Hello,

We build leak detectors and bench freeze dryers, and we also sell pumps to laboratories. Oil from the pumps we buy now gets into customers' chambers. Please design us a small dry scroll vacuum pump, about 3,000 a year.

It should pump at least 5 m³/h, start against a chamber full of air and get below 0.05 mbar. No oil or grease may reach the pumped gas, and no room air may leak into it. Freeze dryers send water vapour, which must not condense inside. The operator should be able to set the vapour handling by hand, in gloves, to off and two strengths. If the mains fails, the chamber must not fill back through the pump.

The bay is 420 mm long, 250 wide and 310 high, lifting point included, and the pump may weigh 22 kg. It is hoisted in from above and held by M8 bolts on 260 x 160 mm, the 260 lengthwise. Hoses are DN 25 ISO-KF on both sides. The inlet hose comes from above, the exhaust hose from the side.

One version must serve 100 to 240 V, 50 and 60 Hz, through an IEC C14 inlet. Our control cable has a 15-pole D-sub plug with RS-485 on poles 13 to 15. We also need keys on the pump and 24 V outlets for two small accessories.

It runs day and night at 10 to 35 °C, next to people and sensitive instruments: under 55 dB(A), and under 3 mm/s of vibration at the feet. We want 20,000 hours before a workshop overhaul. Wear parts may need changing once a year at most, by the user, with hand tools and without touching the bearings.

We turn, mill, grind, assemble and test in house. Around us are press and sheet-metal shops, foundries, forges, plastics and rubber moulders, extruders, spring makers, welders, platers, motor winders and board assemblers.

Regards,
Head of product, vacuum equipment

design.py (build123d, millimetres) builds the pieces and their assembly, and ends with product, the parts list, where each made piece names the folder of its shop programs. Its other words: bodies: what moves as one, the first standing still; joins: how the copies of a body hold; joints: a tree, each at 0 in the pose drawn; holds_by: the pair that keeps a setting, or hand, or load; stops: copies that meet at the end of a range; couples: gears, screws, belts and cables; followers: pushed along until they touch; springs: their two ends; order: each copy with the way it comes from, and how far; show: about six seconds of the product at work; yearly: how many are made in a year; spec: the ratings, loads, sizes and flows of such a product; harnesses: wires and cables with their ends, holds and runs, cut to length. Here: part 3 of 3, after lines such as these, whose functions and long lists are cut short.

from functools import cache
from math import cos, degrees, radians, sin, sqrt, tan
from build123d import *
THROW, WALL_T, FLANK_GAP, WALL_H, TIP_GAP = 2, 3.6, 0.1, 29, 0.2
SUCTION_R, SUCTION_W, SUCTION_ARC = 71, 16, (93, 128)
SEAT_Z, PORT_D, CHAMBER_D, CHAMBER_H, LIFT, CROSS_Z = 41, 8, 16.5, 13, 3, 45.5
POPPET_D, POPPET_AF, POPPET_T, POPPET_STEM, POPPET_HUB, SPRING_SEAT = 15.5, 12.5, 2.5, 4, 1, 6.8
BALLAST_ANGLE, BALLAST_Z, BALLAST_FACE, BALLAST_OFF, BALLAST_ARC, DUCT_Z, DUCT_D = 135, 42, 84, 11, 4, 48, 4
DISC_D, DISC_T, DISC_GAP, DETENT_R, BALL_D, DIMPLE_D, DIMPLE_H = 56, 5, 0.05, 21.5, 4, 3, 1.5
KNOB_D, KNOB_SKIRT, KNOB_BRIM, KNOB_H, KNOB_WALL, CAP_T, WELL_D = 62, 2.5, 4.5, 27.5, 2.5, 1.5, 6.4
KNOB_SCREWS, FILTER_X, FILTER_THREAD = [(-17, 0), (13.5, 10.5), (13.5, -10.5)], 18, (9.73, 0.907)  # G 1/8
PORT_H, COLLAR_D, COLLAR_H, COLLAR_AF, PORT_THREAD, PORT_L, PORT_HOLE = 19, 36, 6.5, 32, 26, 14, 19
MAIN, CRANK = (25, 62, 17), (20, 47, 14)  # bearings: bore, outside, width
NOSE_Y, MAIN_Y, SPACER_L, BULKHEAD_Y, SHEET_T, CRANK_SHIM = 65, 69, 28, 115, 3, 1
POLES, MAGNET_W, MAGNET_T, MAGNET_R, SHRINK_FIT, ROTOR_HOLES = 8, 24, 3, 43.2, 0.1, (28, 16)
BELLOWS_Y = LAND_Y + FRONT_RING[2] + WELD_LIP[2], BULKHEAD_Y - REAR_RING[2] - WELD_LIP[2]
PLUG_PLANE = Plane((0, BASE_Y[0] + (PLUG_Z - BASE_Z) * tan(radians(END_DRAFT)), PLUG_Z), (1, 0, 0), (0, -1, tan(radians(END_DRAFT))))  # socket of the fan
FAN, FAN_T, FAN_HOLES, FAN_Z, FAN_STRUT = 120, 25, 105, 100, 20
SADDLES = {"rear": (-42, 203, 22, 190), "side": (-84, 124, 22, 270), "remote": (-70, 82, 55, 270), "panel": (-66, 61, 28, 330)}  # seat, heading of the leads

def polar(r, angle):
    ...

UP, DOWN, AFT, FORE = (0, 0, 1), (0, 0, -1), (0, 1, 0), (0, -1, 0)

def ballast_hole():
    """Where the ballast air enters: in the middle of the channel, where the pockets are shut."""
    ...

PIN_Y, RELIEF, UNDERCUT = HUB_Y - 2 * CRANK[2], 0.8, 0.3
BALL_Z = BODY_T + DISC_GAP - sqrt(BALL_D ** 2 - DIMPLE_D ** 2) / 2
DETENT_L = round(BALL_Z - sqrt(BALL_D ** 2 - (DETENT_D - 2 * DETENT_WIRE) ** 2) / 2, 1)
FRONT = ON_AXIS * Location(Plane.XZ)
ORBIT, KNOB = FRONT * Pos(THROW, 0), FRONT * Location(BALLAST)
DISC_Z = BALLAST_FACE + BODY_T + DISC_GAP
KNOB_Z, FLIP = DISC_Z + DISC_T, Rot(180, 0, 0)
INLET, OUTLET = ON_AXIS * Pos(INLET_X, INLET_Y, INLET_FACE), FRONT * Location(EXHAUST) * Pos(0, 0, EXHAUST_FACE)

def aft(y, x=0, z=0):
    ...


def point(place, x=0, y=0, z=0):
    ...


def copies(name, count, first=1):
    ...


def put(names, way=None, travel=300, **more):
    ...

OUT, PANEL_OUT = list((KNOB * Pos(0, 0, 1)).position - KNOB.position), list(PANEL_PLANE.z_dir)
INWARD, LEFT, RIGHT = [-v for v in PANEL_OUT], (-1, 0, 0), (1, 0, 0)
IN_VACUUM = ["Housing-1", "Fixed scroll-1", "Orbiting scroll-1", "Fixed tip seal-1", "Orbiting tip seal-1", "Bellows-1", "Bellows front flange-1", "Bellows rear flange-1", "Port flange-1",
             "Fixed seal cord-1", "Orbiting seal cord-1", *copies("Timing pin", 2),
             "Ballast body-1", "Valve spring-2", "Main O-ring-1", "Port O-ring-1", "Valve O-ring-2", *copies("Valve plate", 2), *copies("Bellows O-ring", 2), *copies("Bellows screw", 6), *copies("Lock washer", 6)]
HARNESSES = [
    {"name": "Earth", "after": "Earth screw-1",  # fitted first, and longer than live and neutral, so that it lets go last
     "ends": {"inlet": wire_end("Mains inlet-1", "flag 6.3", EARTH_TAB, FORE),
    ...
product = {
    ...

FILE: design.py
    "joints": [
        {"name": "shaft", "type": "hinge", "on": "frame", "moves": "shaft", "at": point(aft(MAIN_Y + 8)), "axis": AFT},
        {"name": "orbit", "type": "hinge", "on": "shaft", "moves": "orbiter", "at": point(aft(PIN_Y + CRANK[2], THROW)), "axis": AFT},
        {"name": "fan", "type": "hinge", "on": "frame", "moves": "impeller", "at": point(FRONT, z=FAN_Z - 14), "axis": AFT},
        {"name": "ballast", "type": "hinge", "on": "frame", "moves": "knob", "at": point(KNOB, z=DISC_Z + 2), "axis": OUT, "holds_by": ["Detent ball-1", "Ballast disc-1"]},
        {"name": "detent", "type": "slide", "on": "frame", "moves": "ball", "at": point(KNOB, -DETENT_R, 0, BALLAST_FACE + BALL_Z), "axis": OUT, "range": [-0.8, 0]},
        {"name": "exhaust valve", "type": "slide", "on": "frame", "moves": "exhaust plate", "at": point(FRONT, z=SEAT_Z + 1), "axis": FORE, "range": [0, LIFT], "holds_by": "load"},
        {"name": "ballast valve", "type": "slide", "on": "frame", "moves": "ballast plate", "at": point(KNOB, BALLAST_OFF, 0, BALLAST_FACE - 1), "axis": [-v for v in OUT], "range": [0, LIFT], "holds_by": "load"},
    ],
    "stops": [
        {"joint": "exhaust valve", "at": 0, "between": ["Valve plate-1", "Fixed scroll-1"]}, {"joint": "exhaust valve", "at": LIFT, "between": ["Valve plate-1", "Valve guide-1"]},
        {"joint": "ballast valve", "at": 0, "between": ["Valve plate-2", "Ballast body-1"]}, {"joint": "ballast valve", "at": LIFT, "between": ["Valve plate-2", "Fixed scroll-1"]},
    ],
    "couples": [{"follows": "orbit", "drive": "shaft", "ratio": -1, "between": ["Bellows front flange-1", "Bellows-1"]}],
    "followers": [{"joint": "detent", "between": ["Detent ball-1", "Ballast disc-1"], "toward": 1}],
    "springs": [
        {"copy": "Bellows-1", "from": ["orbiter", point(aft(BELLOWS_Y[0]))], "to": ["frame", point(aft(BELLOWS_Y[1]))]},
        {"copy": "Valve spring-1", "from": ["exhaust plate", point(FRONT, z=SEAT_Z + POPPET_T)], "to": ["frame", point(FRONT, z=SEAT_Z + CHAMBER_H)]},
        {"copy": "Valve spring-2", "from": ["frame", point(KNOB, BALLAST_OFF, 0, BALLAST_FACE - CHAMBER_H)], "to": ["ballast plate", point(KNOB, BALLAST_OFF, 0, BALLAST_FACE - POPPET_T)]},
        {"copy": "Detent spring-1", "from": ["frame", point(KNOB, -DETENT_R, 0, BALLAST_FACE)], "to": ["ball", point(KNOB, -DETENT_R, 0, BALLAST_FACE + DETENT_L)]},
    ],
    "harnesses": HARNESSES,
    "order": [
        put("Housing-1"),  # heated to 120 C for bearings and stator
        put(["Main bearing inner-1", "Main bearing outer-1"], AFT), put(["Spacer-1", "Outer spacer-1"], AFT), put(["Main bearing inner-2", "Main bearing outer-2"], AFT),
        {"group": "stator", "steps": [put("Stator core-1"), put("Winding-1", in_place="wound"), put("Thermal switch-1", AFT)]},
        put("@stator", AFT), put(["Stator screw-1", "Lead sleeve-1"], DOWN), put(["Timing pin-3", *copies("Dowel", 2)], FORE),
        {"group": "crank", "steps": [
            put("Crankshaft-1"), put("Crank retainer-1", FORE),
            *[put([f"Crank bearing inner-{i}", f"Crank bearing outer-{i}"], FORE) for i in (2, 1)],
            put(["Locknut-1", "Crank shim-1"], FORE), put("Orbiting scroll-1", FORE), put(copies("Lock washer", 4, 7), AFT), put(copies("Hub screw", 4), AFT),
            put("Front key-1", path=[[8, 0, 0], [0, 250, 0]]), put("Front weight-1", AFT), put("Shim-1", AFT), put(["Bellows O-ring-1", *copies("Timing pin", 2)], AFT),
            {"group": "bellows", "steps": [put("Bellows rear flange-1"), put("Bellows-1", FORE), put("Bellows front flange-1", FORE)]},
            put("@bellows", AFT), put(copies("Lock washer", 6), AFT), put(copies("Bellows screw", 6), AFT), put("Bellows O-ring-2", AFT)]},
        put("@crank", FORE), put("Main retainer-1", AFT), put(copies("Retainer screw", 6), AFT),
        put("Spacer-2", AFT), put("Rear key-1", path=[[8, 0, 0], [0, 150, 0]]),
        {"group": "rotor", "steps": [put("Rotor core-1"), put(copies("Magnet", POLES), AFT)]}, put("@rotor", AFT),
        put("Rear weight-1", AFT), put("Locknut-2", AFT), put("Rear cover-1", AFT), put(copies("Rear cover screw", 3), AFT),
        put("Orbiting seal cord-1", FORE), put("Orbiting tip seal-1", FORE),

        {"group": "head", "steps": [
            put("Fixed scroll-1"), put("Fixed seal cord-1", AFT), put(["Fixed tip seal-1", "Main O-ring-1"], AFT),
            put(["Valve plate-1", "Valve O-ring-1"], FORE), put("Valve spring-1", FORE), put("Valve guide-1", FORE),
            put(["Valve spring-2", "Valve O-ring-2"], OUT), put("Valve plate-2", OUT), put("Ballast body-1", OUT), put(copies("Body screw", 2), OUT)]},
        put("@head", FORE), put(copies("Washer", 5), FORE), put(copies("Scroll screw", 5), FORE),
        {"group": "base", "steps": [
            put("Base-1"), *[put(f"{name}-{i + 1}", DOWN) for i in range(len(SADDLES)) for name in ("Tie saddle", "Saddle screw")],
            put("Fan socket-1", PLUG_PLANE.z_dir), put("Label-1", RIGHT), put("Panel-1", PANEL_OUT),
            put(["Inlet frame-1", "Remote socket-1", *copies("Push switch", 2), *copies("Lamp", 4), *copies("Accessory socket", 2)], PANEL_OUT),
            put(["Mains inlet-1", *copies("Frame screw", 4), *copies("Jack screw", 2)], PANEL_OUT),
            put(["Earth terminal-1", *copies("Thermal pad", 2)], DOWN), put("Lock washer-11", DOWN), put("Earth screw-1", DOWN), put("Drive board-1", DOWN), put(copies("Board screw", 6), DOWN)]},
        put("@base", DOWN), put(copies("Base screw", 4), DOWN),
        put("Bottom plate-1", DOWN), put(copies("Plate screw", 3) + copies("Foot", 4), DOWN),  # once the motor is plugged in
        {"group": "cover", "steps": [put("Fan cover-1"), put("Badge-1", FORE), put("Tie saddle-5", AFT), put("Chin screw-1", AFT),
                                     put(["Fan frame-1", "Fan impeller-1"], AFT), put(copies("Fan screw", 4), AFT)]},
        put("@cover", FORE), put(copies("Washer", 2, 6), FORE), put(copies("Cover screw", 2), FORE),
        put(["Detent spring-1", "Ballast O-ring-1"], OUT), put("Detent ball-1", OUT), put("Ballast disc-1", OUT), put("Pivot washer-1", OUT), put("Pivot screw-1", OUT),
        put("Knob-1", OUT), put(copies("Knob screw", 3), OUT), put("Knob cap-1", OUT), put("Ballast filter-1", OUT),
        put("Port O-ring-2", LEFT), put("Port flange-2", LEFT), put(["Port O-ring-1", "Eye bolt-1"], UP), put("Port flange-1", UP), put("Rating plate-1", LEFT),
    ],
    "show": [
        {"move": {"ballast": 120}, "seconds": 1},
        {"move": {"exhaust valve": LIFT, "ballast valve": LIFT}, "seconds": 0.4},
        {"move": {"shaft": 1440, "fan": 1440}, "seconds": 4, "steady": True},
        {"move": {"exhaust valve": 0, "ballast valve": 0, "ballast": 0}, "seconds": 1},
    ],
    # Ratings. The board takes 100 to 240 V. 1 N m is the peak at pump-down, where the drive slows to keep to its watts. IP40 holds for motor and board, not for the fan's grille
    "spec": {
        "size": [220.5, 380, 279], "grams": 19000, "rpm": 3000, "volts": 230, "watts": 300, "ip": 40, "mbar": 0.015, "range_c": [5, 40],
        "mates": [["Port flange-1", "KF25 flange", point(INLET, z=PORT_H), UP], ["Port flange-2", "KF25 flange", point(OUTLET, z=PORT_H), LEFT]],
        "vacuum": IN_VACUUM,
        "wetted": [*IN_VACUUM, "Port flange-2", "Port O-ring-2", "Valve guide-1", "Valve spring-1", "Valve O-ring-1"],
        "meets": ["air", "water vapour"],
        "flows": [
            {"of": "air", "bar": 1, "in": point(INLET, z=PORT_H - 5), "out": point(FRONT, *polar(SUCTION_R, sum(SUCTION_ARC) / 2), WALL_H / 2)},
            {"of": "air", "bar": 1, "in": point(FRONT, z=WALL_H + 3), "out": point(OUTLET, z=PORT_H - 5), "open": {"exhaust valve": LIFT}, "shut": {"exhaust valve": 0}},
            {"of": "air", "bar": 1, "in": point(KNOB, FILTER_X, 0, KNOB_Z + KNOB_H - 3), "out": point(FRONT * Pos(ballast_hole()), z=WALL_H + 2),
             "open": {"ballast": 240, "ballast valve": LIFT}, "shut": {"ballast": 0}}],
        "loads": [{"on": "Orbiting scroll-1", "newtons": 880, "way": FORE}, {"on": "Orbiting scroll-1", "newtons": 1200, "way": AFT},  # under vacuum; at the start
                  {"on": "Eye bolt-1", "newtons": 220, "way": UP}, {"joint": "shaft", "newton_metres": 1}],
    },
}
